Subject: pocket camera drone with remote

Hello all,

We sell toys through chain stores and want a pocket quadcopter with a WiFi camera, for children of eight and up. The remote must also be its carrying case, because loose drones get crushed in school bags. We plan 200,000 sets a year and need them at about 12 dollars each, ex works.

In flight trim it should weigh under 25 g and fit within 75 x 75 x 30 mm, propellers included. Packed in its remote, the set must stay within 160 x 85 x 55 mm. We want four minutes of flight on a charge, in rooms and gardens up to 30 °C. It will hit walls and fall 1.5 m onto wooden floors, so a child must be able to change a propeller without tools.

The live picture, at least 640 x 480, goes to the player's own phone at 10 m. The remote has to hold that phone while both thumbs are flying: 65 to 78 mm wide, up to 250 g. It must also fly the drone with no phone at all, with two thumb sticks and the eight button functions that our firmware supplier already has.

The remote runs on AA cells (IEC R6). The drone charges from the USB lead that we already buy, which has the charger inside and a two-pin plug at 1.25 mm pitch. The set must pass IEC 62115 for electric toys.

The maker is a toy moulder with hand assembly lines. Their small moulds must open straight; only the larger ones have room for side cores. The line has no place to let glue cure.

Please send us a design we can tool from.

Regards,
Purchasing, toys

## Design

The brief pulls in two directions. The drone wants wide propellers and a large cell; the case wants it small and flat. I settle the packing first, because it limits everything else.

**Where the drone goes in the remote**

A remote with two AA cells, a board and stick modules comes out 35 mm thick. The drone is about 27 mm high. With the drone behind the remote, the set is 62 mm thick against 55 allowed. So the drone sinks into the face, between the sticks. Its feet stand in wells 15.9 mm above the remote's back, and its hubs end at 42.8 mm, under a clear lid whose inside is at 44.5 mm. The AA cells lie end to end under the near edge, clear of the wells.

That makes the drone's width expensive. I choose a 34 mm motor square and 30.5 mm propellers: 64.5 mm over the discs, with 3.5 mm between neighbours. The full 75 mm would allow 35.75 mm propellers at the same gap. Their discs are 37% larger, which cuts the ideal hover power by about 15%. But the bay and the remote grow with them, and each motor needs about 17% more torque for the same thrust. If four minutes can be had without that, the smaller drone wins.

**Four minutes on a cell that fits**

I budget 22 g flying. The ideal hover power for 0.216 N on four such discs is about 1.2 W. Small brushed motors and small blades waste most of what they are fed, and the boards and lights take 0.36 A, so I allow 7.5 W in all, or 2 A at 3.7 V. A 150 mAh cell holds 0.555 Wh, and 0.555 / 7.5 is 4.4 minutes.

The price decides the motors. Brushless ones need a three-phase driver each; a brushed coreless motor needs one MOSFET and a diode. I take 6 x 12 mm coreless motors with the propeller straight on the 0.8 mm shaft: no gears, no extra bearings. I expect 10 g of lift per rotor at 50,000 rpm, to be confirmed on a stand. Hover needs 5.5 g each, so about 37,000 rpm and 0.17 mN m, against 0.3 rated and 0.7 peak. The lift, 0.1 N at most, pulls each rotor up against the motor's own lower bush; the end cap takes the push when a propeller is pressed on.

The cell measures 14.5 x 18 x 10.3 mm. On top of the flight board it would push the canopy to 12 mm above the shells' seam. The blades run at 10.6 mm and sweep to within 8.8 mm of the drone's middle, while the cell's corners reach 11.6 mm, so they would strike. The cell therefore goes below, in a belly that ends 1.5 mm above the ground. Two foam pads of 2 mm under the board, squeezed by 0.35 mm, hold it down.

**Shells that open straight**

Two ABS shells, about 1 mm thick, meet at one seam. The flight board is an X of 0.8 mm FR4 with a ring round each motor. It is clamped between bosses by four 1.4 x 6 screws from below, which bite in the top shell. Each motor is gripped by four crush ribs in the top shell's collar, 5.9 mm across for a 6.0 mm can, and a ledge in the lower cage sits 0.2 mm under it. The ribs take up moulding scatter that a plain bore would turn into a loose motor or a split collar.

Small moulds get no side cores, so the cages' cooling slots and the skirts' windows are formed where the mould's halves meet. Each pod also has a clip loop that springs 0.25 mm over a catch. Its legs are 1.05 mm thick and 3.85 mm long, so the strain is 1.5 x 1.05 x 0.25 / 3.85² = 2.7%. That is high for ABS, and each repair of the cell repeats it. The screws then hold the shells, but the catch must shrink if the legs of trial mouldings crack.

The propellers are PA6, which bends in a crash where ABS would snap. Two hands need two moulds. A bore of 0.75 ±0.03 mm on the shaft gives 0.02 to 0.08 mm of interference, with no screw to undo; whether a child's fingers can pull off the tightest one needs a trial. The feet are TPE caps stretched over spigots.

The camera, a bought 640 x 480 module, sits trapped in the nose. Its WiFi board rides on two more foam pads under the canopy. For range, the WiFi antenna leaves the boards: a thin coax runs down the front left pod and ends beside the foot. Motor leads rise through a duct in each pod to lands under the arm. The charging socket faces the tail.

**The lid that holds the phone**

A separate phone clamp would mean more moulds and a loose piece. Instead the lid folds out flat through 180° toward the pilot, and the phone lies on it between the lid's lip and a sprung flap. Lid and flap share one 3 mm steel pin. Side cores form the pin's bores. The housing's and the lid's moulds are large enough for them; the flap, only 46 mm wide, has to go into a larger mould base than its size needs.

The flap's torsion spring has 14.25 turns of 1.1 mm wire on a 5 mm mean diameter: 206,000 x 1.1⁴ / (64 x 5 x 14.25) = 66 N mm a radian, or 1.15 a degree. With 15° of preload and the flap at 90°, near the widest phone, that is 121 N mm, or 11 N at about 11 mm. On the narrowest phone I estimate 3.6 N. Then a 250 g phone held on edge needs a friction coefficient of 2.45 / (2 x 3.6) = 0.34, so the jaws get foam pads.

The lid is polycarbonate. It must be clear, and its two catches are tabs cut from its own 1.5 mm wall. They spring 0.6 mm over 10.2 mm, a strain of 1.3%, which clear polystyrene would not take for long. A tongue over the hinge clicks behind two ribs and keeps the lid open.

The remote's other mouldings are ABS; stick modules, switches and lamp are bought. Caps and domes push on with crush ribs, so nothing waits for glue. The battery door's screw has a 1.5 mm neck in a 1.8 mm hole and stays in the door when undone, for IEC 62115.

**Building and opening it**

Motors go into the top shell first, leads inward. The flight board follows with the WiFi board and camera already on it; then the motor leads and, last, the cell are soldered. Bottom shell, screws, feet and propellers close the drone. The remote is built face down: lid, flap and spring, pin from the side, buttons, board, then the back with its contacts. Looped battery wires let the halves lie side by side. A player changes propellers, feet and AA cells. The drone's own cell is soldered, which is a bench repair.

**Against the brief**

- Mass under 25 g: met, 22 g by my budget.
- Drone within 75 x 75 x 30 mm: met, 64.5 x 64.5 x 26.9.
- Packed set within 160 x 85 x 55 mm: met, 141 x 75.4 x 46.9 over lip and bead.
- Four minutes at 30 °C: to be tested. The 4.4 minutes assume the cell's full capacity at a 13C discharge.
- Rooms and gardens: missed on grass, as said below.
- Picture: 640 x 480 met; 10 m to be tested.
- Crushing in a school bag: not shown. The lid's sag under load must be worked out against the 44.5 - 42.8 = 1.7 mm above the hubs.
- Phones: the jaws span 64 to 82 mm, so 65 to 78 mm fit; the grip at 250 g is to be tested, as is the thumbs' reach round a phone longer than the remote's 141 mm.
- Two sticks and eight buttons: met. Flying without a phone has its own radio, apart from the WiFi, to be tested.
- AA cells: met, 15 mm of width for 14.5, and 106.1 mm of length for 2 x 50.5 and the spring.
- Charging plug: 1.25 mm pitch met; its housing and polarity must be checked on the buyer's lead.
- Propeller change without tools: to be tested, both the pull at the tightest fit and how often it can be repeated.
- Walls, and falls from 1.5 m: to be tested.
- IEC 62115: missed as long as only firmware stops a jammed motor; the rest is to be tested. The motors have no fuse or current sensing; a jammed rotor relies on firmware and the cell's protection. But one jammed motor draws only about 5.6 / 4 = 1.4 A, which that protection has to let through. So before release each motor needs its own overcurrent cut-out, independent of the firmware, which the model that follows doesn't contain. A resettable fuse won't surely do: it trips at about twice the current that it holds, and full throttle takes 0.7 A a motor, so it would trip at 2 x 0.7 = 1.4 A, with nothing to spare when the cell runs low. Still to be worked out are a sensing circuit for each motor, its room on the flight board, and a threshold and delay that let the start and full throttle pass but stop a jam, at part throttle too.
- Straight-opening small moulds, no curing glue: met, provided that the flap gets its larger mould base.
- Ready to tool: not yet, as the motors' cut-outs still need room on the flight board, and the bay needs its marks for the blades.
- 12 dollars at 200,000 sets a year: not costed; parts, mould cavities and line time must be worked out. Brushed motors, the lid as phone holder and the single hinge pin serve it.

Some weak spots stay open. The motors' start draws 5.6 A, or 37C, which only the cell's burst rating covers; its maker must state for how long. The belly's 1.5 mm of ground clearance suits floors, not grass. The height limit leaves only 30 - 26.9 = 3.1 mm for longer feet, too little for a lawn, so I ask the buyer before the moulds are ordered: may the drone start and land on a path or table in gardens? And the propellers must be turned by hand before the lid shuts: the two at the hinge fore and aft, with the tips nearest to it slightly inward, the other two across. The lid can catch a blade left astray, so the bay needs marks for them, which the model lacks.

design.py (build123d, millimetres) builds the pieces and their assembly, and ends with product, the parts list, where each made piece names the folder of its shop programs. Its other words: bodies: what moves as one, the first standing still; joins: how the copies of a body hold; joints: a tree, each at 0 in the pose drawn; after: joints that move first; holds_by: the pair that keeps a setting, or hand, or load; stops: copies that meet at the end of a range; springs: their two ends; cables: drawn only; order: each copy with the way it comes from, and how far; show: about six seconds of the product at work; set: formed after fitting; beside: lies by the product; limbs: a latch, tab or flap that bends as part of its piece; yearly: how many are made in a year; spec: the ratings, loads, sizes and flows of such a product; turn: leaves its place by turning; drives: what moves each axis; balances: it walks, flies, swims or balances; tolerances: datums, sizes and fits that matter, by piece. Part 1 of 2:

FILE: design.py
"""Pocket WiFi camera quadcopter, with the remote that is also its case."""

import functools
import math

from build123d import *


DRAFT, SHUT_OFF = 1, 4
GRIP, GRIP_PLAY, GRIP_RIB_D = 0.05, 0.05, 0.6  # press fits in ABS, a side: crush ribs stand into what they hold, and the bore stays clear

# ================================================================ sizes of the drone
# The nose points to -y. Heights count from the seam between the shells, radii from a motor's axis.
MOTOR_AT, SEAM = 17, 14.4
ARM = MOTOR_AT * math.sqrt(2)
ARM_ANGLES = (-45, -135, 135, 45)  # front left, front right, rear right, rear left
HANDS = (-1, 1, -1, 1)  # 1 turns anticlockwise, seen from above
BLADE_ANGLES = (132, 39, 116, 31)
WALL = 0.95  # as thin as ABS fills

# Top shell. Level rows of the canopy: height, waist, reach along the arms, radius of the arms' ends
WAIST, FLANK_R = 11.8, 18.3
CANOPY = ((0, WAIST, 27.2, 3.2), (1.4, 11.65, 26.9, 3.05), (2.7, 11.3, 26.3, 2.8), (3.8, 10.8, 25.2, 2.45), (4.7, 10.1, 23.2, 2), (5.4, 9.3, 20.2, 1.6),
          (6, 8.3, 16.3, 1.45), (6.5, 7.05, 12.1, 1.55), (6.87, 5.5, 8, 1.8), (7.12, 3.6, 4.5, 1.7), (7.25, 1.4, 1.5, 1))
CANOPY_ROOM = ((0, 10.8, 26.2, 2.2), (1.25, 10.65, 25.9, 2.05), (2.3, 10.35, 25.3, 1.85), (3.15, 9.95, 24.2, 1.55), (3.85, 9.4, 22.3, 1.25), (4.45, 8.7, 19.5, 1),
               (5, 7.85, 15.9, 1), (5.47, 6.7, 11.8, 1.25), (5.8, 5.3, 7.8, 1.6), (6.03, 3.5, 4.4, 1.65), (6.15, 1.4, 1.5, 1))
VENT_AT, VENT_D = (-4.5, -6.7), 1.1
POD_R, STEP_R, STEP_Z, ARM_BLEND = 4.9, 4.4, 4.2, 1.2
COLLAR_R, COLLAR_TOP_R, COLLAR_Z, COLLAR_HOLE_R = 3.98, 3.94, 7.6, 2.25
WINDOW_ANGLES, WINDOW_W, WINDOW_Z, SKIRT_ROOF = (-90, -30, 30, 90), 1.6, 1.8, 3.4
CATCH_R, CATCH_H, CATCH_ARC = 5.3, 1.55, 28
EYE_TOP = CATCH_H + 0.2
HOOD_R, HOOD_Y, HOOD_BLEND, LENS_R = 3.3, -13.5, 0.8, 1.65
SWITCH_Y, SWITCH_NOTCH, SWITCH_NOTCH_Z = 1.1, 3.8, (-1.5, 0.6)
PORT_W, PORT_H, PORT_Y = 5.2, 4.4, 9.5  # opening for the charging plug in the tail

# Bottom shell
TRAY_Z, TRAY_EDGE, TRAY_TAPER = -3, 1.5, 4
CAGE_R, CAGE_Z = 3.75, -8
SLOT_ANGLES, SLOT_W, SLOT_Z = (-120, -60, 0, 60, 120), 1.4, -2.1
PEG_R, PEG_Z, PEG_BORE = 1.9, -11.4, 1.7
CLIP_R, CLIP_IN_R, CLIP_TOP, CLIP_ARC = 6.15, 5.05, 3, 70
CLIP_LEG, CLIP_LEG_W, CLIP_LEG_ANGLE, CLIP_ROOT = 1.05, 1.25, 27.5, -2.1
CLIP_FOOT_R = CLIP_IN_R - 0.2  # the legs lean 3 degrees, where the mould's halves meet
DUCT = ((-2, 6.6, 4.6), (CAGE_Z + 0.3, 4.4, 3.7))  # for the motor's leads: height, reach toward the middle, width
BELLY, BELLY_Z, BELLY_R = (19.2, 23), -6.4, 2.2
SUMP, SUMP_Y, SUMP_Z, SUMP_R = (17.2, 20.6), 1.1, -12.9, 1.4
CHIN_VENT, CHIN_VENT_X, CHIN_VENT_Y = (3.4, 1.1), (-4.6, 0, 4.6), -9.75  # air for the boards, ahead of the cell
FOOT_D = 3.4
SPIGOT_D, SPIGOT_L, FOOT_BORE = 1.9, 2, 1.7  # each foot is a rubber cap, stretched over a spigot
SCREW_AT, SCREW_SEAT, SCREW_D, SCREW_L = 11, -1.7, 1.4, 6  # four screws from below
SCREW_PILOT, SCREW_CLEAR, SCREW_WELL, BOSS_D = 1.1, 1.7, 3, 3

# Motor: coreless 612, can 6 x 12, shaft 0.8
MOTOR_D, MOTOR_L, SHAFT_D, SHAFT_OUT, END_CAP_L = 6, 12, 0.8, 4.2, 1.6
MOTOR_TOP = COLLAR_Z - WALL
MOTOR_Z = MOTOR_TOP - MOTOR_L
LEDGE_Z = MOTOR_Z - 0.2
LEAD_HOLES = ((-1.1, 0.5), (-1.1, -0.5))

# Propeller. Blade stations: radius, chord in plan, pitch angle, thickness
PROP_R, HUB_D, HUB_STEM_D, HUB_H, BLADE_Z, PROP_Z = 15.25, 3.3, 2.9, 5, 3.1, 7.5
PROP_BORE = SHAFT_D - 0.05  # the trade's plain press fit, so that a propeller can be changed
BLADE = ((1, 2.1, 27, 0.9), (3, 2.95, 24, 0.8), (5, 3.6, 21, 0.7), (7, 4, 18.5, 0.65), (9, 4.05, 16.5, 0.62), (11, 3.75, 15, 0.6), (12.7, 3.2, 14, 0.5),
         (14, 2.45, 13.5, 0.4), (14.85, 1.6, 13, 0.32), (PROP_R, 0.7, 13, 0.28))
BLADE_EDGE, CAMBER = 0.22, 0.04  # a cambered section with fine edges, 15% of its chord thick: as thin as nylon fills

# Boards, camera and cell
BOARD_T, BOARD_INSET, RING_R, RING_HOLE = 0.8, 1.25, 3.75, 6.1
CAMERA_BLOCK, CAMERA_Y = 5.6, (HOOD_Y + 0.15, HOOD_Y + 1, -9.9, -8.2)  # nose, barrel, sensor block, back
NOSE_NOTCH = (-CAMERA_BLOCK / 2 - 0.15, 4.9)  # in the flight board, for the camera and the antenna's feed beside it
CELL, CELL_Z = (14.5, 18, 10.3), SUMP_Z + WALL
CELL_TOP = CELL_Z + CELL[2]
PAD, PAD_T, FOAM_R = (3, 3), 2, 0.8
WIFI_FOAM_AT, CELL_FOAM_AT = ((-0.3, -5.6), (6.1, 4)), ((-4.4, -1.6), (-3.2, 8.2))  # two pads carry the WiFi board, two press the cell down
WIFI_BOARD, WIFI_AT, WIFI_Z = (14.6, 13.2), (0.3, -1.1), BOARD_T + PAD_T  # under the canopy
WIFI_TOP = WIFI_Z + BOARD_T
FLEX_T, FLEX_END, FLEX_WAYS, FLEX_PITCH = 0.15, -6.4, 16, 0.4
SWITCH_X, SWITCH_BODY, SWITCH_HANDLE, SWITCH_TRAVEL = -8.75, (2.7, 6.7, 1.4), 2.5, 1.5  # MSK-12C02
SWITCH_PEG_D, SWITCH_PEG_PITCH, SWITCH_HOLE = 0.75, 3, 0.9  # its two locating pegs
SOCKET_Y, SOCKET_BODY = 7.9, (4.25, 4.2, 3.4)  # two pins at 1.25 pitch (PicoBlade 53261)

# Where wires are soldered
MOTOR_PADS = (ARM - 4.5, 0.7)  # along and across an arm
CELL_PADS = ((9.2, -3.9), (9.2, 3.9))  # plus and minus, beside the cell and far apart
LINK_Y, LINK_FLIGHT_X, LINK_WIFI_X = (-1.95, -0.65, 0.65, 1.95), 9.4, 6.5
RADIO_ANTENNA_AT, WIFI_FEED = (-9.8, -5.8), ((4.3, -5.1), (4.3, -6.6))  # the WiFi feed's core and braid

# ================================================================ sizes of the remote
# It lies on its back (z = 0), with the lid's hinge toward -y. Its heights
REMOTE_AT = (-55, -105, 0)
FACE, CORNER_R, FACE_Z, SPLIT_Z, SKIN = (141, 73), 12, 35, 17, 1.6
FACE_EDGE, BACK_EDGE = 2, 2.4
STICK_X, STICK_Y, STICK_OPENING, STICK_OPENING_R, STICK_SWING = 43.4, 6.7, 21.2, 7, 25
BUTTON_PAIRS = ((-51.1, 28, 180), (51.1, 28, 180), (-63.5, 3.3, -90), (63.5, 3.3, 90))  # middle of a pair, and its turn
BUTTON, BUTTON_PITCH, BUTTON_TOP, BUTTON_TRAVEL = 7, 10.7, 36.5, 0.25
BUTTON_Z, BUTTON_FLANGE, BUTTON_GAP = 31.8, 0.8, 0.35  # a flange under the face keeps it in
SLIDER_AT, SLIDER_KNOB, SLIDER_TRAVEL, SLIDER_TOP = (-39.6, -17.9), (6, 9.4), 3, 36.8

# The bay takes the drone: its feet in four sockets, its belly in the recess
BAY_X, BAY_WIDE_X, BAY_Y, BAY_FLOOR, LEDGE, LEDGE_TOP = 24.2, 34.8, (-34.7, 33.6), 22.4, 2.2, 31.4
DOCK_Y, DISH_D, DISH_DEPTH, FOOT_WELL_D, FOOT_WELL_DEPTH = 8.7, 9.3, 4.3, 4.6, 6.5  # the dishes go down past the antenna's tip
RECESS, RECESS_DEPTH, BAY_WALL = (19.4, 23.8), 5.8, 1.5
HOLSTER_AT, HOLSTER_D, HOLSTER_AF, HOLSTER_H = (18.2, 11.9), 8.8, 6.3, 4  # for the stick tops, which three crush ribs hold
DRAIN_Y, DRAIN_D, LAMP_Y, LAMP_D = 26, 3.4, -7, 3
RIM_W, RIM_H, RIM_GAP = 1.1, 1, 0.7  # round the flap's neck

# Phone holder. The lid folds out flat toward the pilot; a phone 64 to 82 wide lies on it face up, between the lid's lip and the sprung flap
LID_TOP, LID_WALL, LID_GAP, LID_END, LID_OPEN = 46, 1.5, 0.3, 38, 180
LIP_W, LIP_Z = 66, BAY_FLOOR + 0.3  # the fixed jaw, by which a thumb also lifts the lid
HINGE_Y, HINGE_Z, EAR_X, EAR_R = -31.5, 37.6, (23.7, 26.5), 4.3  # two ears of the housing carry one pin
PIN_D, PIN_L, PIN_HEAD, PIN_EDGE, KNURL_D, KNURL_L = 3, 2 * EAR_X[1], (4.5, 1), 0.5, 3.1, 2.6
EAR_BORE, RUNNING_BORE = PIN_D + 0.05, PIN_D + 0.2
TAIL_X, TAIL_Y, TAIL_R, KNUCKLE_T = EAR_X[0] - LID_GAP, HINGE_Y - 5.7, 5, 2.4  # the lid's narrow end, between the ears
SILL_Z = 2 * HINGE_Z - LID_TOP - LID_GAP  # the open lid passes over it
TONGUE_X, TONGUE_Y, SLIT, TONGUE_SWING = 4.4, (HINGE_Y - 1.9, HINGE_Y + 10), 1.1, 4.5
BEAD_W, BEAD_H, BEAD_HOLD, DETENT_X, DETENT_Y = 6.8, 0.9, 50, 2.2, HINGE_Y - 0.6  # the tongue's bead clicks behind two ribs, and keeps the lid open
FLAP_NECK, FLAP_X, FLAP_LUG_X, FLAP_TIP, FLAP_HEEL, FLAP_T = 8, TAIL_X - KNUCKLE_T - 0.5, 23, -10, HINGE_Y - 3.3, 1.5
FLAP_Z, SHROUD_R, WEB_LEAN, FLAP_OPEN = BAY_FLOOR + 0.4, (3.2, 4.5), 7, 115
FLAP_TOP, HOOK_X, HOOK_H = FLAP_Z + FLAP_T, 5.5, 4.5
BLADE_WAY_X, BLADE_WAY_Z, BLADE_WAY_R, LUG_Z = (9.7, 17.5), 32.4, 2.2, 28  # for the stowed drone's front blades, turned 5 to 20 degrees inward
COIL_WIRE, COIL_D, COIL_PITCH, COIL_TURNS, COIL_LEGS, COIL_PRELOAD = 1.1, 5, 1.2, 14.25, (5.7, 9), 15
COIL_L, LEG_LEAN = COIL_PITCH * COIL_TURNS, WEB_LEAN + 1
JAW_PAD, JAW_PAD_T, JAW_PAD_X, JAW_PAD_Y = (14, 8), 1, 22, HINGE_Y + 11.2  # two on the lip, one on the flap
NIB_X, NIB_Y, NIB_Z, NIB_L, NIB_CATCH = BAY_WIDE_X + LEDGE, 30, FACE_Z - 1, 3.6, 0.6  # the lid's two catches
NIB_LEAD, NIB_HOLD = 30, 40
TAB_SLIT, TAB_PITCH, TAB_ROOT, TAB_SWING = 2.1, 6, LID_TOP - LID_WALL - 1, 4.5  # slits free a springy tab for each

# Inside
PCB_Z, PCB_T = 18.2, 1.6
PCB_TOP = PCB_Z + PCB_T
PIVOT_Z = PCB_TOP + 5.5
GIMBAL, GIMBAL_H, LEVER_D, LEVER_FLAT, LEVER_L = 13.2, 9.5, 3, 1.1, 11.5  # two-axis module, 16 x 16 over its potentiometers
BALL_R, YOKE_R, TRUNNION_D = 3, 4.5, 1.4
DOME_R, DOME_WALL, DOME_RIM, STEM_D, STEM_TOP = 13.1, 1.2, 78, 4, 18.6
TOP_D, TOP_SLEEVE_D, TOP_Z, TOP_STUDS = 9.3, 6.1, (14.6, 18, 20.4), 12
TACT, TACT_CASE_H, TACT_H, PLUNGER_D = 6, 3.5, 15, 3.5  # tactile switch 6 x 6 x 15
SLIDE_BODY, SLIDE_KNOB, SLIDE_H = (4.4, 8.8, 4.4), 2, 9.4
FLANGE_Z = FACE_Z - SKIN - 0.5  # the top of the buttons' flanges and of the slider's plate
CASE_SCREWS = [(x, y) for x in (-63.5, 63.5) for y in (-24.5, 24.5)]
BOARD_SCREWS = [(side * x, y) for side in (-1, 1) for x, y in ((62, 16.5), (58, -10), (32, -10))]
BIG_SCREW_D, BIG_SCREW_L, BIG_PILOT, BIG_CLEAR, BIG_BOSS, BIG_WELL = 2.2, 6.5, 1.75, 2.6, 4.6, 4.8
AA_D, AA_L, AA_Y, AA_Z, TROUGH_R, TROUGH_WALL = 14.3, 50.3, -22.5, 9, 7.5, 1.4  # IEC R6 cells, 14.5 x 50.5 at most
CONTACT_T, CONTACT_W, CONTACT_Z, CONTACT_TAB = 0.3, 17, (1.8, 12.5, 22.5), 3.4
CONTACT_R, CONTACT_HOLE, CONTACT_HOLE_AT = 0.5, 1.2, (0, CONTACT_Z[2] - CONTACT_TAB / 2)
CONTACT_FOLD = AA_Z + TROUGH_R + TROUGH_WALL  # the tab is folded over the trough's end
SPRING_D, SPRING_WIRE, SPRING_FITTED, SPRING_FREE = 5.5, 0.45, 5.5, 9
TROUGH_END = AA_L + SPRING_FITTED / 2 + CONTACT_T
DOOR_X, DOOR_W, DOOR_SCREW_X, DOOR_TAB = (-57.8, 59.4), 19.4, 56, (6, 1.2)
CAPTIVE_HEAD, CAPTIVE_NECK, CAPTIVE_HOLE, CAPTIVE_THREAD, CAPTIVE_L = 3.8, 1.5, 1.8, 4, 9.6  # the door's screw stays in the door (IEC 62115)
DOOR_RIB, DOOR_RIB_H, DOOR_RIB_Y = (98, 1.2), 3.2, 6.75
WIRE_PADS, REMOTE_ANTENNA_AT = ((40, -6), (-40, -6)), (47.5, -14.6)  # plus, minus; the radio's wire

# ================================================================ helpers
UP = (Align.CENTER, Align.CENTER, Align.MIN)


def tan(degrees):
    return math.tan(math.radians(degrees))


def turned(profile, arc=360, rounds=()):
    """A solid about z from (r, z) corners, centred on +x; rounds lists (corner, radius)."""
    with BuildPart() as body:
        with BuildSketch(Plane.XZ.rotated((0, 0, -arc / 2))) as section:
            with BuildLine():
                Polyline(*profile, close=True)
            make_face()
            for corner, radius in rounds:
                fillet(section.vertices().sort_by_distance(profile[corner])[0], radius)
        revolve(axis=Axis.Z, revolution_arc=arc)
    return body.part


def post(d, z0, z1, taper=DRAFT):
    """A round post of diameter d at z0, which narrows by taper on its way to z1."""
    return turned(((0, z0), (d / 2, z0), (d / 2 - abs(z1 - z0) * tan(taper), z1), (0, z1)))


def drawn(sketch, z0, z1, taper=DRAFT, edge=0):
    """An outline at z0, which narrows by taper on its way up or down to z1, where edge rounds it."""
    with BuildPart() as body:
        extrude([face if face.normal_at().Z > 0 else -face for face in sketch.faces()], abs(z1 - z0), taper=taper)
        if edge:
            fillet(body.edges().group_by(Axis.Z)[-1], edge)
        if z1 < z0:
            mirror(about=Plane.XY, mode=Mode.REPLACE)
    return body.part.translate((0, 0, z0))


def block(size, z0, z1, radius=0, taper=DRAFT, at=(0, 0), edge=0):
    with BuildSketch() as plan:
        with Locations(at):
            RectangleRounded(*size, radius) if radius else Rectangle(*size)
    return drawn(plan.sketch, z0, z1, taper, edge)


def prism(profile, plane, start, end):
    """A polygon on that plane, drawn from start to end along the plane's normal."""
    with BuildPart() as body:
        with BuildSketch(plane.offset(start)):
            with BuildLine():
                Polyline(*profile, close=True)
            make_face()
        extrude(amount=end - start, dir=plane.z_dir)
    return body.part


def grip_ribs(d, z0, z1, count=3, start_angle=0):
    """Crush ribs round a shaft of diameter d, which enters at z0."""
    r, lead = GRIP_RIB_D / 2, math.copysign(0.6, z1 - z0)
    with BuildPart() as ribs:
        with PolarLocations(d / 2 - GRIP + r, count, start_angle):
            add(turned(((0, z0), (r - GRIP - 2 * GRIP_PLAY, z0), (r - 0.02, z0 + lead), (r, z1), (0, z1))))
    return ribs.part


def make_screw(d, length):
    """Pan-head thread-forming screw with a cross recess."""
    head_r, head_h = 0.95 * d, 0.83 * d
    with BuildPart() as screw:
        add(turned(((0, -length), (0.1 * d, -length), (d / 2, 0.8 * d - length), (d / 2, 0), (head_r, 0), (head_r, head_h), (0, head_h)), rounds=((5, 0.45 * d),)))
        for turn in (0, 90):
            add(prism(((-0.55 * d, head_h), (0.55 * d, head_h), (0.15 * d, 0.3 * d),
                       (-0.15 * d, 0.3 * d)), Plane.XZ, -0.11 * d, 0.11 * d).rotate(Axis.Z, turn), mode=Mode.SUBTRACT)
    return screw.part


# ================================================================ the drone's shells
def pods():
    """The four motor axes, each with its +x pointing outward."""
    return PolarLocations(ARM, 4, start_angle=45)


def screw_places():
    return GridLocations(2 * SCREW_AT, 2 * SCREW_AT, 2, 2)


def contour(z, waist, reach, end):
    """A level outline of the canopy: four flanks that run tangent into the round ends of the arms."""
    hub = Vector(1, 1) * ((reach - end) / math.sqrt(2))
    flank = (end**2 - hub.X**2 - (waist - hub.X) ** 2) / (2 * (waist - hub.X - end))
    x, y, _ = hub + (Vector(0, waist + flank) - hub) * (end / (flank + end))
    tip = Vector(reach / math.sqrt(2), reach / math.sqrt(2), z)
    side, nose = Edge.make_three_point_arc((x, y, z), (0, waist, z), (-x, y, z)), Edge.make_three_point_arc((y, x, z), tip, (x, y, z))
    steps = (0, 0.045, 0.11, 0.19, 0.28, 0.39)
    quarter = [tip, nose @ 0.75, *(side @ t for t in (*steps, 0.5, *(1 - t for t in steps[::-1]))), (nose @ 0.25).rotate(Axis.Z, 90)]
    points = [p.rotate(Axis.Z, 90 * k) for k in range(4) for p in quarter] + [tip]
    way = Vector(-1, 1).normalized() * (nose.length / 4)
    return Wire([Edge.make_spline(points, [way, way], parameters=list(range(len(points))), scale=False)])


@functools.cache
def canopy(rows):
    return Solid.make_loft([contour(*row) for row in rows])


def cross_plan(inset=0):
    """The X between the four concave flanks, out to the motor axes."""
    with BuildSketch() as plan:
        Circle(ARM)
        with PolarLocations(WAIST + FLANK_R, 4):
            Circle(FLANK_R + inset, mode=Mode.SUBTRACT)
    return plan.sketch


def on_camera_axis(profile, arc=360, rounds=(), side=1):
    """A turned body from (r, y) corners; a half lies above the seam, or below it with side -1."""
    return turned(profile, arc, rounds).rotate(Axis.Z, -90 * side).rotate(Axis.X, -90)


def hood(side):
    return on_camera_axis(((0, HOOD_Y - 0.1), (HOOD_R, HOOD_Y + 0.1), (HOOD_R, -9), (0, -9)), 180, ((1, 0.5),), side)


def hood_room():
    r, y = HOOD_R - WALL, HOOD_Y + WALL
    return on_camera_axis(((0, HOOD_Y - 1), (LENS_R, HOOD_Y - 1), (LENS_R, y), (r, y + 0.05), (r, -8), (0, -8)), side=-1).rotate(Axis.Y, 180)


def switch_notch(z):
    return block((6, SWITCH_NOTCH), 0, z, taper=SHUT_OFF, at=(-WAIST - 1.5, SWITCH_Y))


def charge_port():
    return block((PORT_W, 6), 0, PORT_H, taper=SHUT_OFF, at=(0, WAIST - 0.4))


def collar_r(z):
    """Radius of the collar's cone, on which the halves of the mould meet in the skirt's windows."""
    return COLLAR_R + (COLLAR_TOP_R - COLLAR_R) * (z - STEP_Z) / (COLLAR_Z - STEP_Z)


def collar():
    return turned(((0, 0), (collar_r(0), 0), (COLLAR_TOP_R, COLLAR_Z), (0, COLLAR_Z)), rounds=((2, 0.7),))


def skirt():
    """Skirt and catch round a collar's foot."""
    with BuildPart() as cap:
        add(turned(((0, 0), (POD_R, 0), (POD_R - 0.04, STEP_Z / 2), (STEP_R, STEP_Z), (0, STEP_Z)), rounds=((3, 0.3), (2, 14))))
        add(turned(((4, 0), (CATCH_R, 0), (CATCH_R - 0.02, CATCH_H), (4, CATCH_H)), CATCH_ARC))
    return cap.part


def motor_cap_room():
    """Room for the board's ring, the motor's ribbed seat with its lead-in, and the four windows."""
    ring, can = RING_R + 0.1, MOTOR_D / 2
    sill = (collar_r(WINDOW_Z), WINDOW_Z)
    inner = turned(((2, 0), (sill[0] + 0.03, 0), sill, (collar_r(SKIRT_ROOF), SKIRT_ROOF), (2, SKIRT_ROOF)), 60) & block((6, WINDOW_W), 0, STEP_Z, at=(3, 0))
    outer = turned((sill, (5, WINDOW_Z), (5, STEP_Z), (COLLAR_R, STEP_Z)), 60) & block((6, WINDOW_W), WINDOW_Z, STEP_Z, taper=-DRAFT, at=(3, 0))
    with BuildPart() as room:
        add(turned(((0, 0), (ring + 0.03, 0), (ring, BOARD_T + 0.1), (3.35, SKIRT_ROOF), (can + 0.2, SKIRT_ROOF), (can + GRIP_PLAY, SKIRT_ROOF + 0.5),
                    (can + GRIP_PLAY - 0.03, MOTOR_TOP), (COLLAR_HOLE_R, MOTOR_TOP), (COLLAR_HOLE_R + 0.05, COLLAR_Z + 1), (0, COLLAR_Z + 1))))
        add([half.rotate(Axis.Z, angle) for angle in WINDOW_ANGLES for half in (inner, outer)])
        add(grip_ribs(MOTOR_D, SKIRT_ROOF + 0.6, MOTOR_TOP, 4, 45), mode=Mode.SUBTRACT)
    return room.part


@functools.cache
def make_top_shell():
    pilot_end = SCREW_SEAT + SCREW_L + 0.55
    with BuildPart() as shell:
        add(canopy(CANOPY))
        add(hood(1))
        fillet([edge for edge in shell.edges(Select.NEW) if edge.center().Z > 0.1], HOOD_BLEND)
        with pods():
            add(collar())
        fillet([edge for edge in shell.edges(Select.NEW) if edge.center().Z > 0.1], ARM_BLEND)
        with pods():
            add(skirt())
        add(canopy(CANOPY_ROOM), mode=Mode.SUBTRACT)
        with pods():
            add(motor_cap_room(), mode=Mode.SUBTRACT)
        add([hood_room(), switch_notch(SWITCH_NOTCH_Z[1]), charge_port()], mode=Mode.SUBTRACT)
        add(block((PORT_W - 2 * PORT_H * tan(SHUT_OFF), 4), PORT_H, COLLAR_Z, taper=-DRAFT, at=(0, PORT_Y + 2)), mode=Mode.SUBTRACT)
        with screw_places():
            add(post(BOSS_D, BOARD_T, pilot_end + 0.4, -DRAFT))
            add(turned(((0, 0), (SCREW_D / 2, 0), (SCREW_D / 2, BOARD_T), (SCREW_PILOT / 2 + 0.02, BOARD_T + 0.3),
                        (SCREW_PILOT / 2 - 0.025, pilot_end), (0, pilot_end))), mode=Mode.SUBTRACT)
        with Locations(VENT_AT):
            add(post(VENT_D, 4, 8, 0), mode=Mode.SUBTRACT)
    return shell.part


def tray(inset):
    """The flat X under the board; with an inset, its room."""
    with BuildPart() as body:
        add(drawn(cross_plan(inset), 0, TRAY_Z + inset, TRAY_TAPER))
        fillet(body.edges().group_by(Axis.Z)[0].sort_by(SortBy.LENGTH)[-4:], TRAY_EDGE - inset)
    return body.part


def belly(inset):
    """Two tiers round the cell; with an inset, their room, with a lead-in at the step."""
    with BuildPart() as body:
        add(block([v - 2 * inset for v in BELLY], -2 + inset, BELLY_Z + inset, BELLY_R - inset))
        add(block([v - 2 * inset for v in SUMP], BELLY_Z + inset, SUMP_Z + inset, SUMP_R - inset, at=(0, SUMP_Y), edge=0 if inset else 0.7))
        if inset:
            add(block((SUMP[0] - 2 * inset + 0.5, SUMP[1] - 2 * inset + 0.1), BELLY_Z + inset, BELLY_Z, SUMP_R - inset + 0.4, 20, (0, SUMP_Y - 0.2)))
    return body.part


def duct(inset):
    with BuildPart() as body:
        for z, reach, width in DUCT:
            with BuildSketch(Plane.XY.offset(z + inset)):
                RectangleRounded(reach - inset, width - 2 * inset, width / 2 - inset - 0.3, align=(Align.MAX, Align.CENTER))
        loft()
    return body.part


def cage_bore_r(z):
    """Radius of the cage's tapered bore, which closes on the motor's lower end."""
    low = MOTOR_D / 2 + 0.05
    return low + (POD_R - WALL - 0.05 - low) * (1 - z / LEDGE_Z)


def clip_notches():
    """Openings in the pod's rim behind the clip's legs."""
    notch = turned(((3, CLIP_ROOT), (CLIP_FOOT_R, CLIP_ROOT), (CLIP_IN_R, EYE_TOP), (3, EYE_TOP)), 40) & block((14, CLIP_LEG_W + 0.35), 0, CLIP_ROOT, taper=SHUT_OFF, at=(7, 0))
    return [notch.rotate(Axis.Z, side * CLIP_LEG_ANGLE) for side in (-1, 1)]


def clip():
    """A bar with a wide lead-in, on two thin legs."""
    foot, low = CLIP_FOOT_R, CLIP_ROOT - WALL
    leg = turned(((4.2, low), (foot + CLIP_LEG - 0.5, low), (foot + CLIP_LEG, CLIP_ROOT), (CLIP_IN_R + CLIP_LEG, EYE_TOP), (CLIP_IN_R, EYE_TOP),
                  (foot, CLIP_ROOT), (4.2, CLIP_ROOT)), 30) & block((14, CLIP_LEG_W), EYE_TOP, low, taper=0.6, at=(7, 0))
    with BuildPart() as loop:
        add(turned(((CLIP_IN_R, EYE_TOP), (CLIP_R, EYE_TOP), (CLIP_R - 0.03, CLIP_TOP), (CATCH_R + 0.25, CLIP_TOP), (CLIP_IN_R + 0.01, EYE_TOP + 0.25)), CLIP_ARC))
        add([leg.rotate(Axis.Z, side * CLIP_LEG_ANGLE) for side in (-1, 1)])
    return loop.part


def motor_cage():
    """Cage, lead duct, peg with the foot's spigot, and clip loop at the end of an arm."""
    spigot, tip = SPIGOT_D / 2, PEG_Z - SPIGOT_L
    with BuildPart() as cage:
        add(turned(((0, 0), (POD_R, 0), (CAGE_R, CAGE_Z), (PEG_R, CAGE_Z), (PEG_R - 0.08, PEG_Z), (spigot, PEG_Z), (spigot, tip + 0.4), (spigot - 0.3, tip),
                    (0, tip)), rounds=((2, 0.4),)))
        add([duct(0), clip()])
    return cage.part


def slot_back_r(z):
    """Radius of the slots' backs, below the motor."""
    return cage_bore_r(LEDGE_Z) + (z - LEDGE_Z) * tan(SHUT_OFF)


def cage_slot():
    low = CAGE_Z - 1
    with BuildPart() as slot:
        add(turned(((cage_bore_r(SLOT_Z), SLOT_Z), (6, SLOT_Z), (6, low), (slot_back_r(low), low), (cage_bore_r(LEDGE_Z), LEDGE_Z)), 60))
        add(block((14, SLOT_W + 0.15), low, SLOT_Z, at=(7, 0)), mode=Mode.INTERSECT)
    return slot.part


def motor_cage_room():
    floor = CAGE_Z + WALL
    with BuildPart() as room:
        add(turned(((0, 0), (cage_bore_r(0), 0), (cage_bore_r(LEDGE_Z), LEDGE_Z), (2.45, LEDGE_Z), (2.4, floor), (0, floor))))
        add([post(PEG_BORE, floor, PEG_Z + WALL), *clip_notches()])
        add(duct(WALL))
        add([cage_slot().rotate(Axis.Z, angle) for angle in SLOT_ANGLES])
        add(block((2, 1.2), LEDGE_Z, floor, taper=0, at=(2.3, 0)))  # the antenna's way out through the ledge
    return room.part


@functools.cache
def make_bottom_shell():
    with BuildPart() as shell:
        add([tray(0), belly(0), hood(-1)])
        with pods():
            add(motor_cage())
        add([tray(WALL), belly(WALL), hood_room(), switch_notch(SWITCH_NOTCH_Z[0])], mode=Mode.SUBTRACT)
        add([block(CHIN_VENT, BELLY_Z, BELLY_Z + WALL, 0.4, 0, (x, CHIN_VENT_Y)) for x in CHIN_VENT_X], mode=Mode.SUBTRACT)
        with pods():
            add(motor_cage_room(), mode=Mode.SUBTRACT)
        with screw_places():
            add(turned(((0, 0), (BOSS_D / 2, 0), (SCREW_WELL / 2 + WALL, SCREW_SEAT + 0.2), (SCREW_WELL / 2 + WALL + 0.05, TRAY_Z + WALL / 2), (0, TRAY_Z + WALL / 2))))
            add([post(SCREW_CLEAR, 1, TRAY_Z, 0), post(SCREW_WELL, SCREW_SEAT, TRAY_Z - 0.1, -DRAFT)], mode=Mode.SUBTRACT)
    return shell.part


def make_foot():
    """Rubber cap; it stands on z = 0."""
    top, bore = SEAM + PEG_Z, FOOT_BORE / 2
    with BuildPart() as foot:
        add(turned(((0, 0), (FOOT_D / 2 - 0.1, 0), (FOOT_D / 2, top), (bore + 0.2, top), (bore, top - 0.3), (bore, top - SPIGOT_L), (0, top - SPIGOT_L)), rounds=((1, 0.9),)))
    return foot.part


# ================================================================ rotors
def blade_section(radius, chord, pitch, thick, hand):
    """A cambered section with a small land at each edge; hand 1 lifts when it turns anticlockwise."""
    half, rise, bow, land = chord / 2, hand * chord / 2 * tan(pitch), CAMBER * chord, BLADE_EDGE / 2
    with BuildSketch(Plane.YZ.offset(radius)) as section:
        with BuildLine():
            back = Bezier((-half, BLADE_Z - rise + land), (0, BLADE_Z + 2 * bow + thick - land), (half, BLADE_Z + rise + land))
            face = Bezier((half, BLADE_Z + rise - land), (0, BLADE_Z + 2 * bow - thick + land), (-half, BLADE_Z - rise - land))
            Line(back @ 1, face @ 0)
            Line(face @ 1, back @ 0)
        make_face()
    return section.sketch


def make_propeller_ccw():
    bore, depth, stem, head = PROP_BORE / 2, MOTOR_TOP + SHAFT_OUT - PROP_Z, HUB_STEM_D / 2, HUB_D / 2
    with BuildPart() as propeller:
        blade = loft([blade_section(*station, 1) for station in BLADE])
        add(blade.rotate(Axis.Z, 180))
        add(turned(((0, 0), (stem - 0.03, 0), (stem, BLADE_Z - 1.1), (head - 0.01, BLADE_Z - 0.9), (head, BLADE_Z), (head - 0.03, HUB_H), (0, HUB_H)),
                   rounds=((5, 1.3),)).rotate(Axis.Z, 90))
        add(turned(((0, 0), (bore + 0.2, 0), (bore, 0.3), (bore, depth), (0, depth))), mode=Mode.SUBTRACT)
    return propeller.part


def make_propeller_cw():
    with BuildPart() as propeller:
        add(mirror(make_propeller_ccw(), Plane.XZ, mode=Mode.PRIVATE))
    return propeller.part


def make_motor_can():
    """Steel can with the bearing tube, its two bushes and the magnet; the motor's lower end is z = 0."""
    r, bush, top = MOTOR_D / 2, SHAFT_D / 2 + 0.02, MOTOR_L
    with BuildPart() as can:
        add(turned(((r - 0.3, 0.5), (r, 0.5), (r, top), (1, top), (1, top + 0.4), (bush, top + 0.4), (bush, top - 1), (0.7, top - 1), (0.7, 4.8),
                    (bush, 4.8), (bush, 3.6),
                    (2.1, 3.6), (2.1, top - 1), (1.1, top - 1), (1.1, top - 0.35), (r - 0.3, top - 0.35)), rounds=((2, 0.3),)))
    return can.part


def make_motor_end_cap():
    """Brush holder with the thrust seat, two lead holes and the crimp notches."""
    r = MOTOR_D / 2
    with BuildPart() as cap:
        add(turned(((0, 0), (r - 0.05, 0), (r - 0.05, 0.5), (r - 0.3, 0.5), (r - 0.3, END_CAP_L + 0.6), (2, END_CAP_L + 0.6), (2, 0.9), (0, 0.9))))
        with Locations(*LEAD_HOLES):
            Cylinder(0.3, 1, align=UP, mode=Mode.SUBTRACT)
        with PolarLocations(r, 4, start_angle=45):
            Box(0.6, 0.9, 0.5, align=UP, mode=Mode.SUBTRACT)
    return cap.part


def make_motor_rotor():
    """Shaft, commutator and the copper cup winding that turns between magnet and can."""
    shaft, end = SHAFT_D / 2, MOTOR_L + SHAFT_OUT
    with BuildPart() as rotor:
        add(turned(((0, 0.92), (shaft, 0.92), (shaft, 1.2), (0.7, 1.2), (0.7, 2.5), (2.55, 2.5), (2.55, MOTOR_L - 0.9), (2.25, MOTOR_L - 0.9),
                    (2.25, 3.45), (shaft, 3.45), (shaft, end - 0.1), (shaft - 0.1, end), (0, end))))
    return rotor.part


# ================================================================ the drone's electrics
def flight_board_plan():
    left, right = NOSE_NOTCH
    with BuildSketch() as plan:
        add(cross_plan(BOARD_INSET))
        with pods():
            Circle(RING_R)
        fillet(plan.vertices().filter_by(lambda v: abs(math.hypot(abs(v.X) - MOTOR_AT, abs(v.Y) - MOTOR_AT) - RING_R) < 0.01 and math.hypot(v.X, v.Y) < ARM), 0.5)
        with Locations((left, CAMERA_Y[-1] + 0.3)):
            RectangleRounded(right - left, 8, 0.5, align=(Align.MIN, Align.MAX), mode=Mode.SUBTRACT)
        with pods():
            Circle(RING_HOLE / 2, mode=Mode.SUBTRACT)
        with screw_places():
            Circle(SCREW_CLEAR / 2, mode=Mode.SUBTRACT)
    return plan.sketch


def make_flight_board():
    with BuildPart() as board:
        extrude(flight_board_plan(), BOARD_T)
        with Locations((SWITCH_X, SWITCH_Y)), GridLocations(0, SWITCH_PEG_PITCH, 1, 2):
            Hole(SWITCH_HOLE / 2)
    return board.part


def wifi_board_plan():
    with BuildSketch() as plan:
        with Locations(WIFI_AT):
            RectangleRounded(*WIFI_BOARD, 1)
    return plan.sketch


def make_wifi_board():
    with BuildPart() as board:
        extrude(wifi_board_plan(), BOARD_T)
    return board.part


def make_camera():
    """Lens barrel on the sensor's block, about the camera's axis."""
    nose, barrel, front, back = CAMERA_Y
    r = HOOD_R - WALL - 0.05
    with BuildPart() as camera:
        add(on_camera_axis(((0, nose + 0.6), (0.8, nose + 0.6), (0.8, nose + 0.3), (1.2, nose), (LENS_R - 0.05, nose), (LENS_R - 0.05, barrel), (r, barrel), (r, front), (0, front))))
        add(block((CAMERA_BLOCK, back - front), -CAMERA_BLOCK / 2, CAMERA_BLOCK / 2, 0.5, 0, (0, (front + back) / 2)))
    return camera.part


def make_camera_lens():
    nose = CAMERA_Y[0]
    with BuildPart() as lens:
        add(on_camera_axis(((0, nose + 0.05), (0.8, nose + 0.05), (0.8, nose + 0.6), (0, nose + 0.6)), rounds=((1, 0.45),)))
    return lens.part


def make_camera_flex():
    """The flex rises from the sensor's back, and is soldered flat on the WiFi board."""
    back, low, top = CAMERA_Y[-1], BOARD_T + 0.5, WIFI_TOP + FLEX_T
    with BuildPart() as flex:
        with BuildSketch(Plane.YZ) as side:
            Polygon((back, low), (back + FLEX_T, low), (back + FLEX_T, WIFI_TOP), (FLEX_END, WIFI_TOP), (FLEX_END, top), (back, top), align=None)
            for corner, radius in (((back + FLEX_T, WIFI_TOP), 0.35), ((back, top), 0.35 + FLEX_T)):
                fillet(side.vertices().sort_by_distance(corner)[0], radius)
        extrude(amount=(FLEX_WAYS + 1) * FLEX_PITCH / 2, both=True)
    return flex.part


def make_cell():
    with BuildPart() as cell:
        Box(*CELL, align=UP)
        fillet(cell.edges().filter_by(Axis.Y), 1.2)
        fillet(cell.faces().filter_by(Axis.Y).edges(), 0.5)
    return cell.part


def make_foam_pad():
    with BuildPart() as pad:
        add(block(PAD, 0, PAD_T, FOAM_R, 0))
    return pad.part


def slide_switch(size, knob, travel):
    """A slide switch's case on z = 0, with the room in which its slider runs along y."""
    with BuildPart() as case:
        Box(*size, align=UP)
        with Locations((0, 0, 0.2)):
            Box(size[0] - 0.6, knob + travel + 1.1, size[2] - 0.4, align=UP, mode=Mode.SUBTRACT)
    return case.part


def make_power_switch():
    """It hangs under the flight board, with its knob toward -x."""
    with BuildPart() as case:
        add(slide_switch(SWITCH_BODY, 1.3, SWITCH_TRAVEL).rotate(Axis.Y, 180))
        with Locations((-SWITCH_BODY[0] / 2, 0, -SWITCH_BODY[2] / 2)):
            Box(1, 1.4 + SWITCH_TRAVEL, 1, mode=Mode.SUBTRACT)
        with GridLocations(0, SWITCH_PEG_PITCH, 1, 2):
            Cylinder(SWITCH_PEG_D / 2, 0.5, align=UP)
    return case.part


def make_power_knob():
    with BuildPart() as knob:
        with Locations((0, 0, -SWITCH_BODY[2] / 2)):
            Box(SWITCH_BODY[0] - 0.66, 2.4, 0.94)
            Box(SWITCH_BODY[0] / 2 + SWITCH_HANDLE, 1.3, 0.94, align=(Align.MAX, Align.CENTER, Align.CENTER))
    return knob.part


def make_charge_socket():
    w, depth, h = SOCKET_BODY
    with BuildPart() as socket:
        Box(w, depth, h, align=UP)
        with Locations((0, 0.3, 0)):
            Box(w + 3.2, 2.4, 1.4, align=UP)
        with Locations((0, 1, 0.5)):
            Box(w - 1, depth, h - 1, align=UP, mode=Mode.SUBTRACT)
        with Locations((0, 0, h / 2)), GridLocations(1.25, 0, 2, 1):
            Box(0.3, 2.6, 0.5)
    return socket.part


# ================================================================ the remote's housing
def case_half(z, edge, inset=0):
    """From the split to the face or the back; with an inset, the room."""
    return block([v - 2 * inset for v in FACE], SPLIT_Z, z + math.copysign(inset, SPLIT_Z - z), CORNER_R - inset, edge=max(edge - inset, 0.8))


def bay_plan(grow, y0, y1):
    """The bay is narrow between the sticks and curves round them to its wide end."""
    with BuildSketch() as plan:
        with BuildLine():
            r, x = STICK_X - BAY_X - grow, BAY_WIDE_X + grow
            bend = RadiusArc((BAY_X + grow, STICK_Y), (x, STICK_Y + math.sqrt(r**2 - (STICK_X - x) ** 2)), r)
            Polyline((0, y0), (BAY_X + grow, y0), bend @ 0)
            Polyline(bend @ 1, (x, y1), (0, y1), (0, y0))
        make_face()
        fillet(plan.vertices().sort_by_distance(bend @ 1)[0], 2.5 + grow)
        mirror(about=Plane.YZ)
    return plan.sketch


def neck_plan(grow=0):
    """The flap's neck, from the foot of its web to its tip."""
    root = web_y(SHROUD_R[1], FLAP_TOP) + (2.5 if grow else -0.5)
    with BuildSketch() as plan:
        with Locations((0, root)):
            Rectangle(2 * (FLAP_NECK + grow), FLAP_TIP + grow - root, align=(Align.CENTER, Align.MIN))
        fillet(plan.vertices().group_by(Axis.Y)[-1], 1.5 + grow)
    return plan.sketch


def flap_rim():
    """It runs round the neck, and gives way to the lamp."""
    with BuildPart() as rim:
        add(drawn(neck_plan(RIM_GAP + RIM_W), BAY_FLOOR, BAY_FLOOR + RIM_H, 0))
        add([drawn(neck_plan(RIM_GAP), BAY_FLOOR, FACE_Z, 0), post(LAMP_D + 2.4, BAY_FLOOR, FACE_Z, 0).translate((0, FLAP_TIP + RIM_GAP + RIM_W, 0))], mode=Mode.SUBTRACT)
    return rim.part


def button_plan(grow=0):
    """A D shape, with its flat toward -x."""
    r = BUTTON / 2 + grow
    with BuildSketch() as plan:
        Circle(r)
        Rectangle(r, 2 * r, align=(Align.MAX, Align.CENTER))
        fillet(plan.vertices().group_by(Axis.X)[0], 0.6 + grow)
    return plan.sketch


def button_places():
    """Four pairs, back to back."""
    return [Location((x, y, 0), turn + half) * Pos(BUTTON_PITCH / 2, 0) for x, y, turn in BUTTON_PAIRS for half in (180, 0)]


def dock_places():
    return [(x, DOCK_Y + y) for x in (-MOTOR_AT, MOTOR_AT) for y in (-MOTOR_AT, MOTOR_AT)]


def foot_socket(grow=0):
    dish, well, low = DISH_D / 2 + grow, FOOT_WELL_D / 2 + grow, BAY_FLOOR - grow
    return turned(((0, BAY_FLOOR), (dish, BAY_FLOOR), (dish - 0.1, low - DISH_DEPTH), (well, low - DISH_DEPTH),
                   (well - 0.2, low - FOOT_WELL_DEPTH), (0, low - FOOT_WELL_DEPTH)))


def belly_recess(grow=0):
    return block([v + 2 * grow for v in RECESS], BAY_FLOOR, BAY_FLOOR - RECESS_DEPTH - grow, 2.2 + grow, at=(0, DOCK_Y), edge=0.6 + grow)


def near_wall_y(z):
    return (z - SPLIT_Z) * tan(DRAFT) - FACE[1] / 2


def hinge_bore(d):
    return post(d, -BAY_WIDE_X, BAY_WIDE_X, 0).rotate(Axis.Y, 90).translate((0, HINGE_Y, HINGE_Z))


def hinge_ears():
    inner, outer = EAR_X
    lean = (HINGE_Z - BAY_FLOOR) * tan(DRAFT)
    with BuildPart() as ears:
        with BuildSketch(Plane.YZ):
            with BuildLine():
                top = CenterArc((HINGE_Y, HINGE_Z), EAR_R, 1, 175)
                Polyline(top @ 1, (near_wall_y(LEDGE_TOP), LEDGE_TOP), (near_wall_y(BAY_FLOOR), BAY_FLOOR), (HINGE_Y + EAR_R + lean, BAY_FLOOR), top @ 0)
            make_face()
        extrude(amount=BAY_WIDE_X, both=True)
        add(block((2 * (outer + lean) - 0.1, FACE[1]), BAY_FLOOR, LID_TOP, at=(0, HINGE_Y)), mode=Mode.INTERSECT)
        add([block((2 * (inner - lean), FACE[1]), BAY_FLOOR, LID_TOP, taper=-DRAFT, at=(0, HINGE_Y)), hinge_bore(EAR_BORE)], mode=Mode.SUBTRACT)
    return ears.part


def detent_ribs():
    length = DETENT_Y - BAY_Y[0] + 0.5
    return [block((1.1, length), SILL_Z, BAY_FLOOR, taper=-0.6, at=(x, DETENT_Y - length / 2)) for x in (-DETENT_X, DETENT_X)]


def lid_nibs():
    """Two nibs on the lid's rim: a gentle ramp leads in, a steeper one holds."""
    rim, tip, lead, hold = NIB_X - LID_GAP - 0.1, NIB_X + NIB_CATCH, 1 / tan(NIB_LEAD), 1 / tan(NIB_HOLD)
    with BuildPart() as nibs:
        add(prism(((rim - 0.5, LEDGE_TOP), (rim + 0.1, LEDGE_TOP), (tip, LEDGE_TOP + (tip - rim - 0.1) * lead), (tip, NIB_Z - NIB_CATCH * hold),
                   (rim, NIB_Z + (NIB_X - rim) * hold), (rim - 0.5, NIB_Z + (NIB_X - rim) * hold)), Plane.XZ, -NIB_Y - NIB_L / 2, -NIB_Y + NIB_L / 2))
        mirror(about=Plane.YZ)
    return nibs.part


def lid_slits():
    with BuildPart() as slits:
        with Locations((NIB_X - LID_GAP - LID_WALL / 2, NIB_Y)), GridLocations(0, TAB_PITCH, 1, 2):
            add(block((LID_WALL + 1.8, TAB_SLIT), LEDGE_TOP, TAB_ROOT, taper=3))
        mirror(about=Plane.YZ)
    return slits.part


def nib_windows():
    """The windows beside the bay into which the nibs click; they are open below."""
    low, width = LEDGE_TOP - BAY_WALL - 0.2, 2.2
    x = NIB_X - (NIB_Z - low) * tan(SHUT_OFF) + width / 2 - 0.03
    with BuildPart() as windows:
        add(block((width, NIB_L + 1.6), low, NIB_Z, taper=SHUT_OFF, at=(x, NIB_Y)))
        mirror(about=Plane.YZ)
    return windows.part


@functools.cache
def front_room():
    """The inside of the front housing, round the bay."""
    wall, ends = BAY_WALL, FACE[1] / 2 + 2
    with BuildPart() as room:
        add(case_half(FACE_Z, FACE_EDGE, SKIN))
        add(drawn(bay_plan(wall, -ends, ends), FACE_Z, BAY_FLOOR - wall), mode=Mode.SUBTRACT)
        add(drawn(bay_plan(LEDGE + wall, -ends, ends), FACE_Z, LEDGE_TOP - wall), mode=Mode.SUBTRACT)
        add(belly_recess(wall), mode=Mode.SUBTRACT)
        with Locations(*dock_places()):
            add(foot_socket(wall), mode=Mode.SUBTRACT)
    return room.part


def screw_boss(z):
    """A boss from under the face down to z, cored out for a thread-forming screw."""
    r, top = BIG_PILOT / 2, FACE_Z - SKIN
    return turned(((r + 0.3, z), (BIG_BOSS / 2, z), (BIG_BOSS / 2 + 0.2, top + 0.3), (0, top + 0.3), (0, top - 1), (r - 0.15, top - 1), (r, z + 0.4)))

@functools.cache
def make_front_housing():
    under, ends = FACE_Z - SKIN, FACE[1] / 2 + 2
    with BuildPart() as housing:
        add([case_half(FACE_Z, FACE_EDGE), belly_recess(BAY_WALL)])
        with Locations(*dock_places()):
            add(foot_socket(BAY_WALL))
        add([front_room(), nib_windows()], mode=Mode.SUBTRACT)
        add([drawn(bay_plan(0, *BAY_Y), LEDGE_TOP, BAY_FLOOR), drawn(bay_plan(LEDGE, -ends, ends), LEDGE_TOP, FACE_Z, 0), belly_recess()], mode=Mode.SUBTRACT)
        add(block((2 * BAY_WIDE_X, 4), LEDGE_TOP, BAY_FLOOR, at=(0, BAY_Y[1] + BAY_WALL + 2)), mode=Mode.SUBTRACT)  # room for the lip's pads
        add(block((2 * BAY_X - 0.4, 6), LEDGE_TOP, SILL_Z, at=(0, BAY_Y[0])), mode=Mode.SUBTRACT)
        add([hinge_ears() - front_room(), *detent_ribs(), flap_rim()])
        with Locations(*dock_places()):
            add(foot_socket(), mode=Mode.SUBTRACT)
        for side, turn in ((-1, 30), (1, 0)):
            with BuildSketch(Plane.XY.offset(BAY_FLOOR + HOLSTER_H)) as socket:
                with Locations((side * HOLSTER_AT[0], HOLSTER_AT[1])):
                    RegularPolygon(HOLSTER_AF / 2, 6, major_radius=False, rotation=turn)
            add(post(HOLSTER_D, BAY_FLOOR, BAY_FLOOR + HOLSTER_H).translate((side * HOLSTER_AT[0], HOLSTER_AT[1], 0)))
            extrude(socket.sketch, -HOLSTER_H, taper=DRAFT, mode=Mode.SUBTRACT)
            add(grip_ribs(TOP_SLEEVE_D - 0.1, BAY_FLOOR + HOLSTER_H, BAY_FLOOR, 3, turn + 30).translate((side * HOLSTER_AT[0], HOLSTER_AT[1], 0)))
        for y, d in ((DRAIN_Y, DRAIN_D), (LAMP_Y, LAMP_D + 0.4)):
            add(post(d, BAY_FLOOR, BAY_FLOOR - SKIN, 0).translate((0, y, 0)), mode=Mode.SUBTRACT)

        with BuildSketch(Plane.XY.offset(under)):
            with Locations((-STICK_X, STICK_Y), (STICK_X, STICK_Y)):
                RectangleRounded(STICK_OPENING, STICK_OPENING, STICK_OPENING_R)
            with Locations(SLIDER_AT):
                SlotOverall(SLIDER_KNOB[1] + SLIDER_TRAVEL + 0.6, SLIDER_KNOB[0] + 0.6, rotation=90)
            add([place * button_plan(BUTTON_GAP) for place in button_places()])
        extrude(amount=SKIN, mode=Mode.SUBTRACT)
        add([place * drawn(button_plan(BUTTON_GAP + 0.25), under, under + 0.4, 32) for place in button_places()], mode=Mode.SUBTRACT)  # lead-ins
        with Locations((-STICK_X, STICK_Y), (STICK_X, STICK_Y)):
            add(post(STICK_OPENING + 1.2, under, under + 0.6, 50), mode=Mode.SUBTRACT)  # room for the dome
        for places, z in ((CASE_SCREWS, SPLIT_Z), (BOARD_SCREWS, PCB_TOP)):
            with Locations(*places):
                add(screw_boss(z))
    return housing.part


def trough(grow=0):
    """The arched bed of the two cells, which lie end to end."""
    r, end = TROUGH_R + grow, TROUGH_END + grow
    with BuildPart() as body:
        with BuildSketch(Plane.YZ):
            with BuildLine():
                arch = ThreePointArc((AA_Y - r, AA_Z), (AA_Y, AA_Z + r), (AA_Y + r, AA_Z))
                Polyline(arch @ 1, (AA_Y + r + 0.15, SKIN), (AA_Y - r - 0.15, SKIN), arch @ 0)
            make_face()
        extrude(amount=end + 1, both=True)
        add(block((2 * end + 0.4, FACE[1] * 2), SKIN, AA_Z + r + 1, taper=0.6), mode=Mode.INTERSECT)
    return body.part


def contact_slots(grow=0):
    """At each end of the trough, a tapered groove that takes a contact plate."""
    with BuildPart() as slots:
        add(block((1.3 + 2 * grow, CONTACT_W + 0.45 + 2 * grow), SKIN, CONTACT_Z[1] + 0.1 + grow, taper=0.6, at=(TROUGH_END - 0.45, AA_Y)))
        mirror(about=Plane.YZ)
    return slots.part


def door_plan(grow=0):
    with BuildSketch() as plan:
        with Locations((sum(DOOR_X) / 2, AA_Y)):
            RectangleRounded(DOOR_X[1] - DOOR_X[0] + 2 * grow, DOOR_W + 2 * grow, 2.5 + grow)
    return plan.sketch


def screw_well(grow=0):
    return post(BIG_WELL + 2 * grow, SPLIT_Z - SKIN * (not grow), 0.8 * bool(grow), -0.7)


def door_tab_window():
    return block((6.6, DOOR_TAB[0] + 0.6), SKIN, 2 * SKIN + 0.2, taper=0, at=(DOOR_X[0] - 0.6, AA_Y))


@functools.cache
def rear_room():
    """The inside of the rear housing, round the trough and the screw wells."""
    wall = TROUGH_WALL
    with BuildPart() as room:
        add(case_half(0, BACK_EDGE, SKIN))
        add([trough(wall), contact_slots(wall), drawn(door_plan(0.2 + wall), 1, 2 * SKIN, 0) - door_tab_window()], mode=Mode.SUBTRACT)
        add(post(BIG_BOSS + 0.6, SKIN, CAPTIVE_L + 2.4).translate((DOOR_SCREW_X, AA_Y, 0)), mode=Mode.SUBTRACT)
        with Locations(*CASE_SCREWS):
            add(screw_well(wall), mode=Mode.SUBTRACT)
    return room.part


def tab_slits():
    with BuildPart() as slits:
        add(block((1.1, CONTACT_TAB + 0.6), AA_Z, AA_Z + TROUGH_R + SKIN, taper=0.6, at=(TROUGH_END - 0.4, AA_Y)))
        mirror(about=Plane.YZ)
    return slits.part


def wall_rib():
    """It stands on the wall at x = 0, and its tip rises past the split to guide the front housing."""
    with BuildPart() as rib:
        add(prism(((0.6, SKIN / 2), (0.6, SPLIT_Z), (-0.1, SPLIT_Z), (-0.15, SPLIT_Z + 1.4), (-0.45, SPLIT_Z + 2), (-1.4, SPLIT_Z + 2),
                   (-1.8, SKIN / 2)), Plane.XZ, -1, 1))
        add(block((8, 1.45), SKIN / 2, SPLIT_Z + 2, taper=0.6), mode=Mode.INTERSECT)
    return rib.part


@functools.cache
def make_rear_housing():
    x, y = FACE[0] / 2 - SKIN, FACE[1] / 2 - SKIN
    with BuildPart() as housing:
        add([case_half(0, BACK_EDGE), trough(TROUGH_WALL)])
        add([rear_room(), trough(), contact_slots(), tab_slits(), drawn(door_plan(0.2), 0, SKIN, 0)], mode=Mode.SUBTRACT)
        with Locations(*CASE_SCREWS):
            add([screw_well(), post(BIG_CLEAR, 10, SPLIT_Z + 1, 0)], mode=Mode.SUBTRACT)
        with Locations((DOOR_SCREW_X, AA_Y)):
            add([post(BIG_CLEAR, SKIN, CAPTIVE_L - CAPTIVE_THREAD, 0.6), post(BIG_PILOT + 0.1, SKIN, CAPTIVE_L + 1, 0.6)], mode=Mode.SUBTRACT)
        with Locations(*[Location((side * x, -16), 90 - 90 * side) for side in (-1, 1)], *[Location((side * 18, y), 90) for side in (-1, 1)], *[Location((side * 40, -y), -90) for side in (-1, 1)]):
            add(wall_rib())
    return housing.part


def make_battery_door():
    width, reach = DOOR_TAB
    head, hole = CAPTIVE_HEAD / 2, CAPTIVE_HOLE / 2
    with BuildPart() as door:
        add(drawn(door_plan(), 0, SKIN, 0))
        add(prism(((DOOR_X[0] + 1.5, SKIN), (DOOR_X[0] + 1.2, SKIN + 1.15), (DOOR_X[0] - reach, SKIN + 1.15), (DOOR_X[0] - reach, SKIN + 0.15),
                   (DOOR_X[0], SKIN)), Plane.XZ, -AA_Y - width / 2, -AA_Y + width / 2))
        add([block(DOOR_RIB, SKIN, SKIN + DOOR_RIB_H, at=(sum(DOOR_X) / 2, AA_Y + y)) for y in (-DOOR_RIB_Y, DOOR_RIB_Y)])
        with Locations((DOOR_SCREW_X, AA_Y)):
            add(turned(((0, 0), (head, 0), (hole, head - hole), (hole, SKIN), (0, SKIN))), mode=Mode.SUBTRACT)
        with Locations((DOOR_SCREW_X - 12, AA_Y)), GridLocations(2.4, 0, 5, 1):
            Box(1.1, 11, 0.3, align=UP, mode=Mode.SUBTRACT)  # thumb grip
    return door.part


def make_door_screw():
    """Its thread is driven right through the door's hole, in which its neck then slides."""
    r, head, neck, start = BIG_SCREW_D / 2, CAPTIVE_HEAD / 2, CAPTIVE_NECK / 2, CAPTIVE_THREAD - CAPTIVE_L
    with BuildPart() as screw:
        add(turned(((0, -CAPTIVE_L), (r - 0.35, -CAPTIVE_L), (r, 0.6 - CAPTIVE_L), (r, start), (neck, start), (neck, neck - head), (head, 0), (0, 0))))
        for turn in (0, 90):
            add(prism(((-1.1, 0), (1.1, 0), (0.3, -1), (-0.3, -1)), Plane.XZ, -0.25, 0.25).rotate(Axis.Z, turn), mode=Mode.SUBTRACT)
    return screw.part


# ================================================================ lid and phone flap
def web_y(r, z):
    """A face of the flap's web, which leaves the shroud's radius r on a tangent."""
    return HINGE_Y + r / math.cos(math.radians(WEB_LEAN)) + (HINGE_Z - z) * tan(WEB_LEAN)


def flap_stop_z(y):
    """Where the web's inner face lies when the flap is fully open."""
    slope = FLAP_OPEN - 90 - WEB_LEAN
    return HINGE_Z - SHROUD_R[0] / math.cos(math.radians(slope)) + (HINGE_Y - y) * tan(slope)


def lid_profile():
    """What lies above the lid's rim, its knuckles and its lip. The tail's lower edge stops the flap."""
    inside, beyond, flare = TAIL_Y + LID_WALL, TAIL_Y - 1, (LEDGE_TOP - LIP_Z) * tan(SHUT_OFF)
    with BuildPart() as room:
        add(prism(((FACE[1], LEDGE_TOP), (HINGE_Y + 4.4, LEDGE_TOP), (HINGE_Y - 1, HINGE_Z - 4.4), (inside, flap_stop_z(inside)), (beyond, flap_stop_z(beyond)),
                   (-FACE[1], flap_stop_z(beyond)), (-FACE[1], 2 * LID_TOP), (FACE[1], 2 * LID_TOP)), Plane.YZ, -FACE[0], FACE[0]))
        add(prism(((-LIP_W / 2, LIP_Z), (LIP_W / 2, LIP_Z), (LIP_W / 2 + flare, LEDGE_TOP), (-LIP_W / 2 - flare, LEDGE_TOP)), Plane.XZ, -FACE[1], LID_WALL / 2 - LID_END))
        add(block((LIP_W - 1, 2), LIP_Z, LEDGE_TOP, taper=0, at=(0, LID_END - 1)))
    return room.part
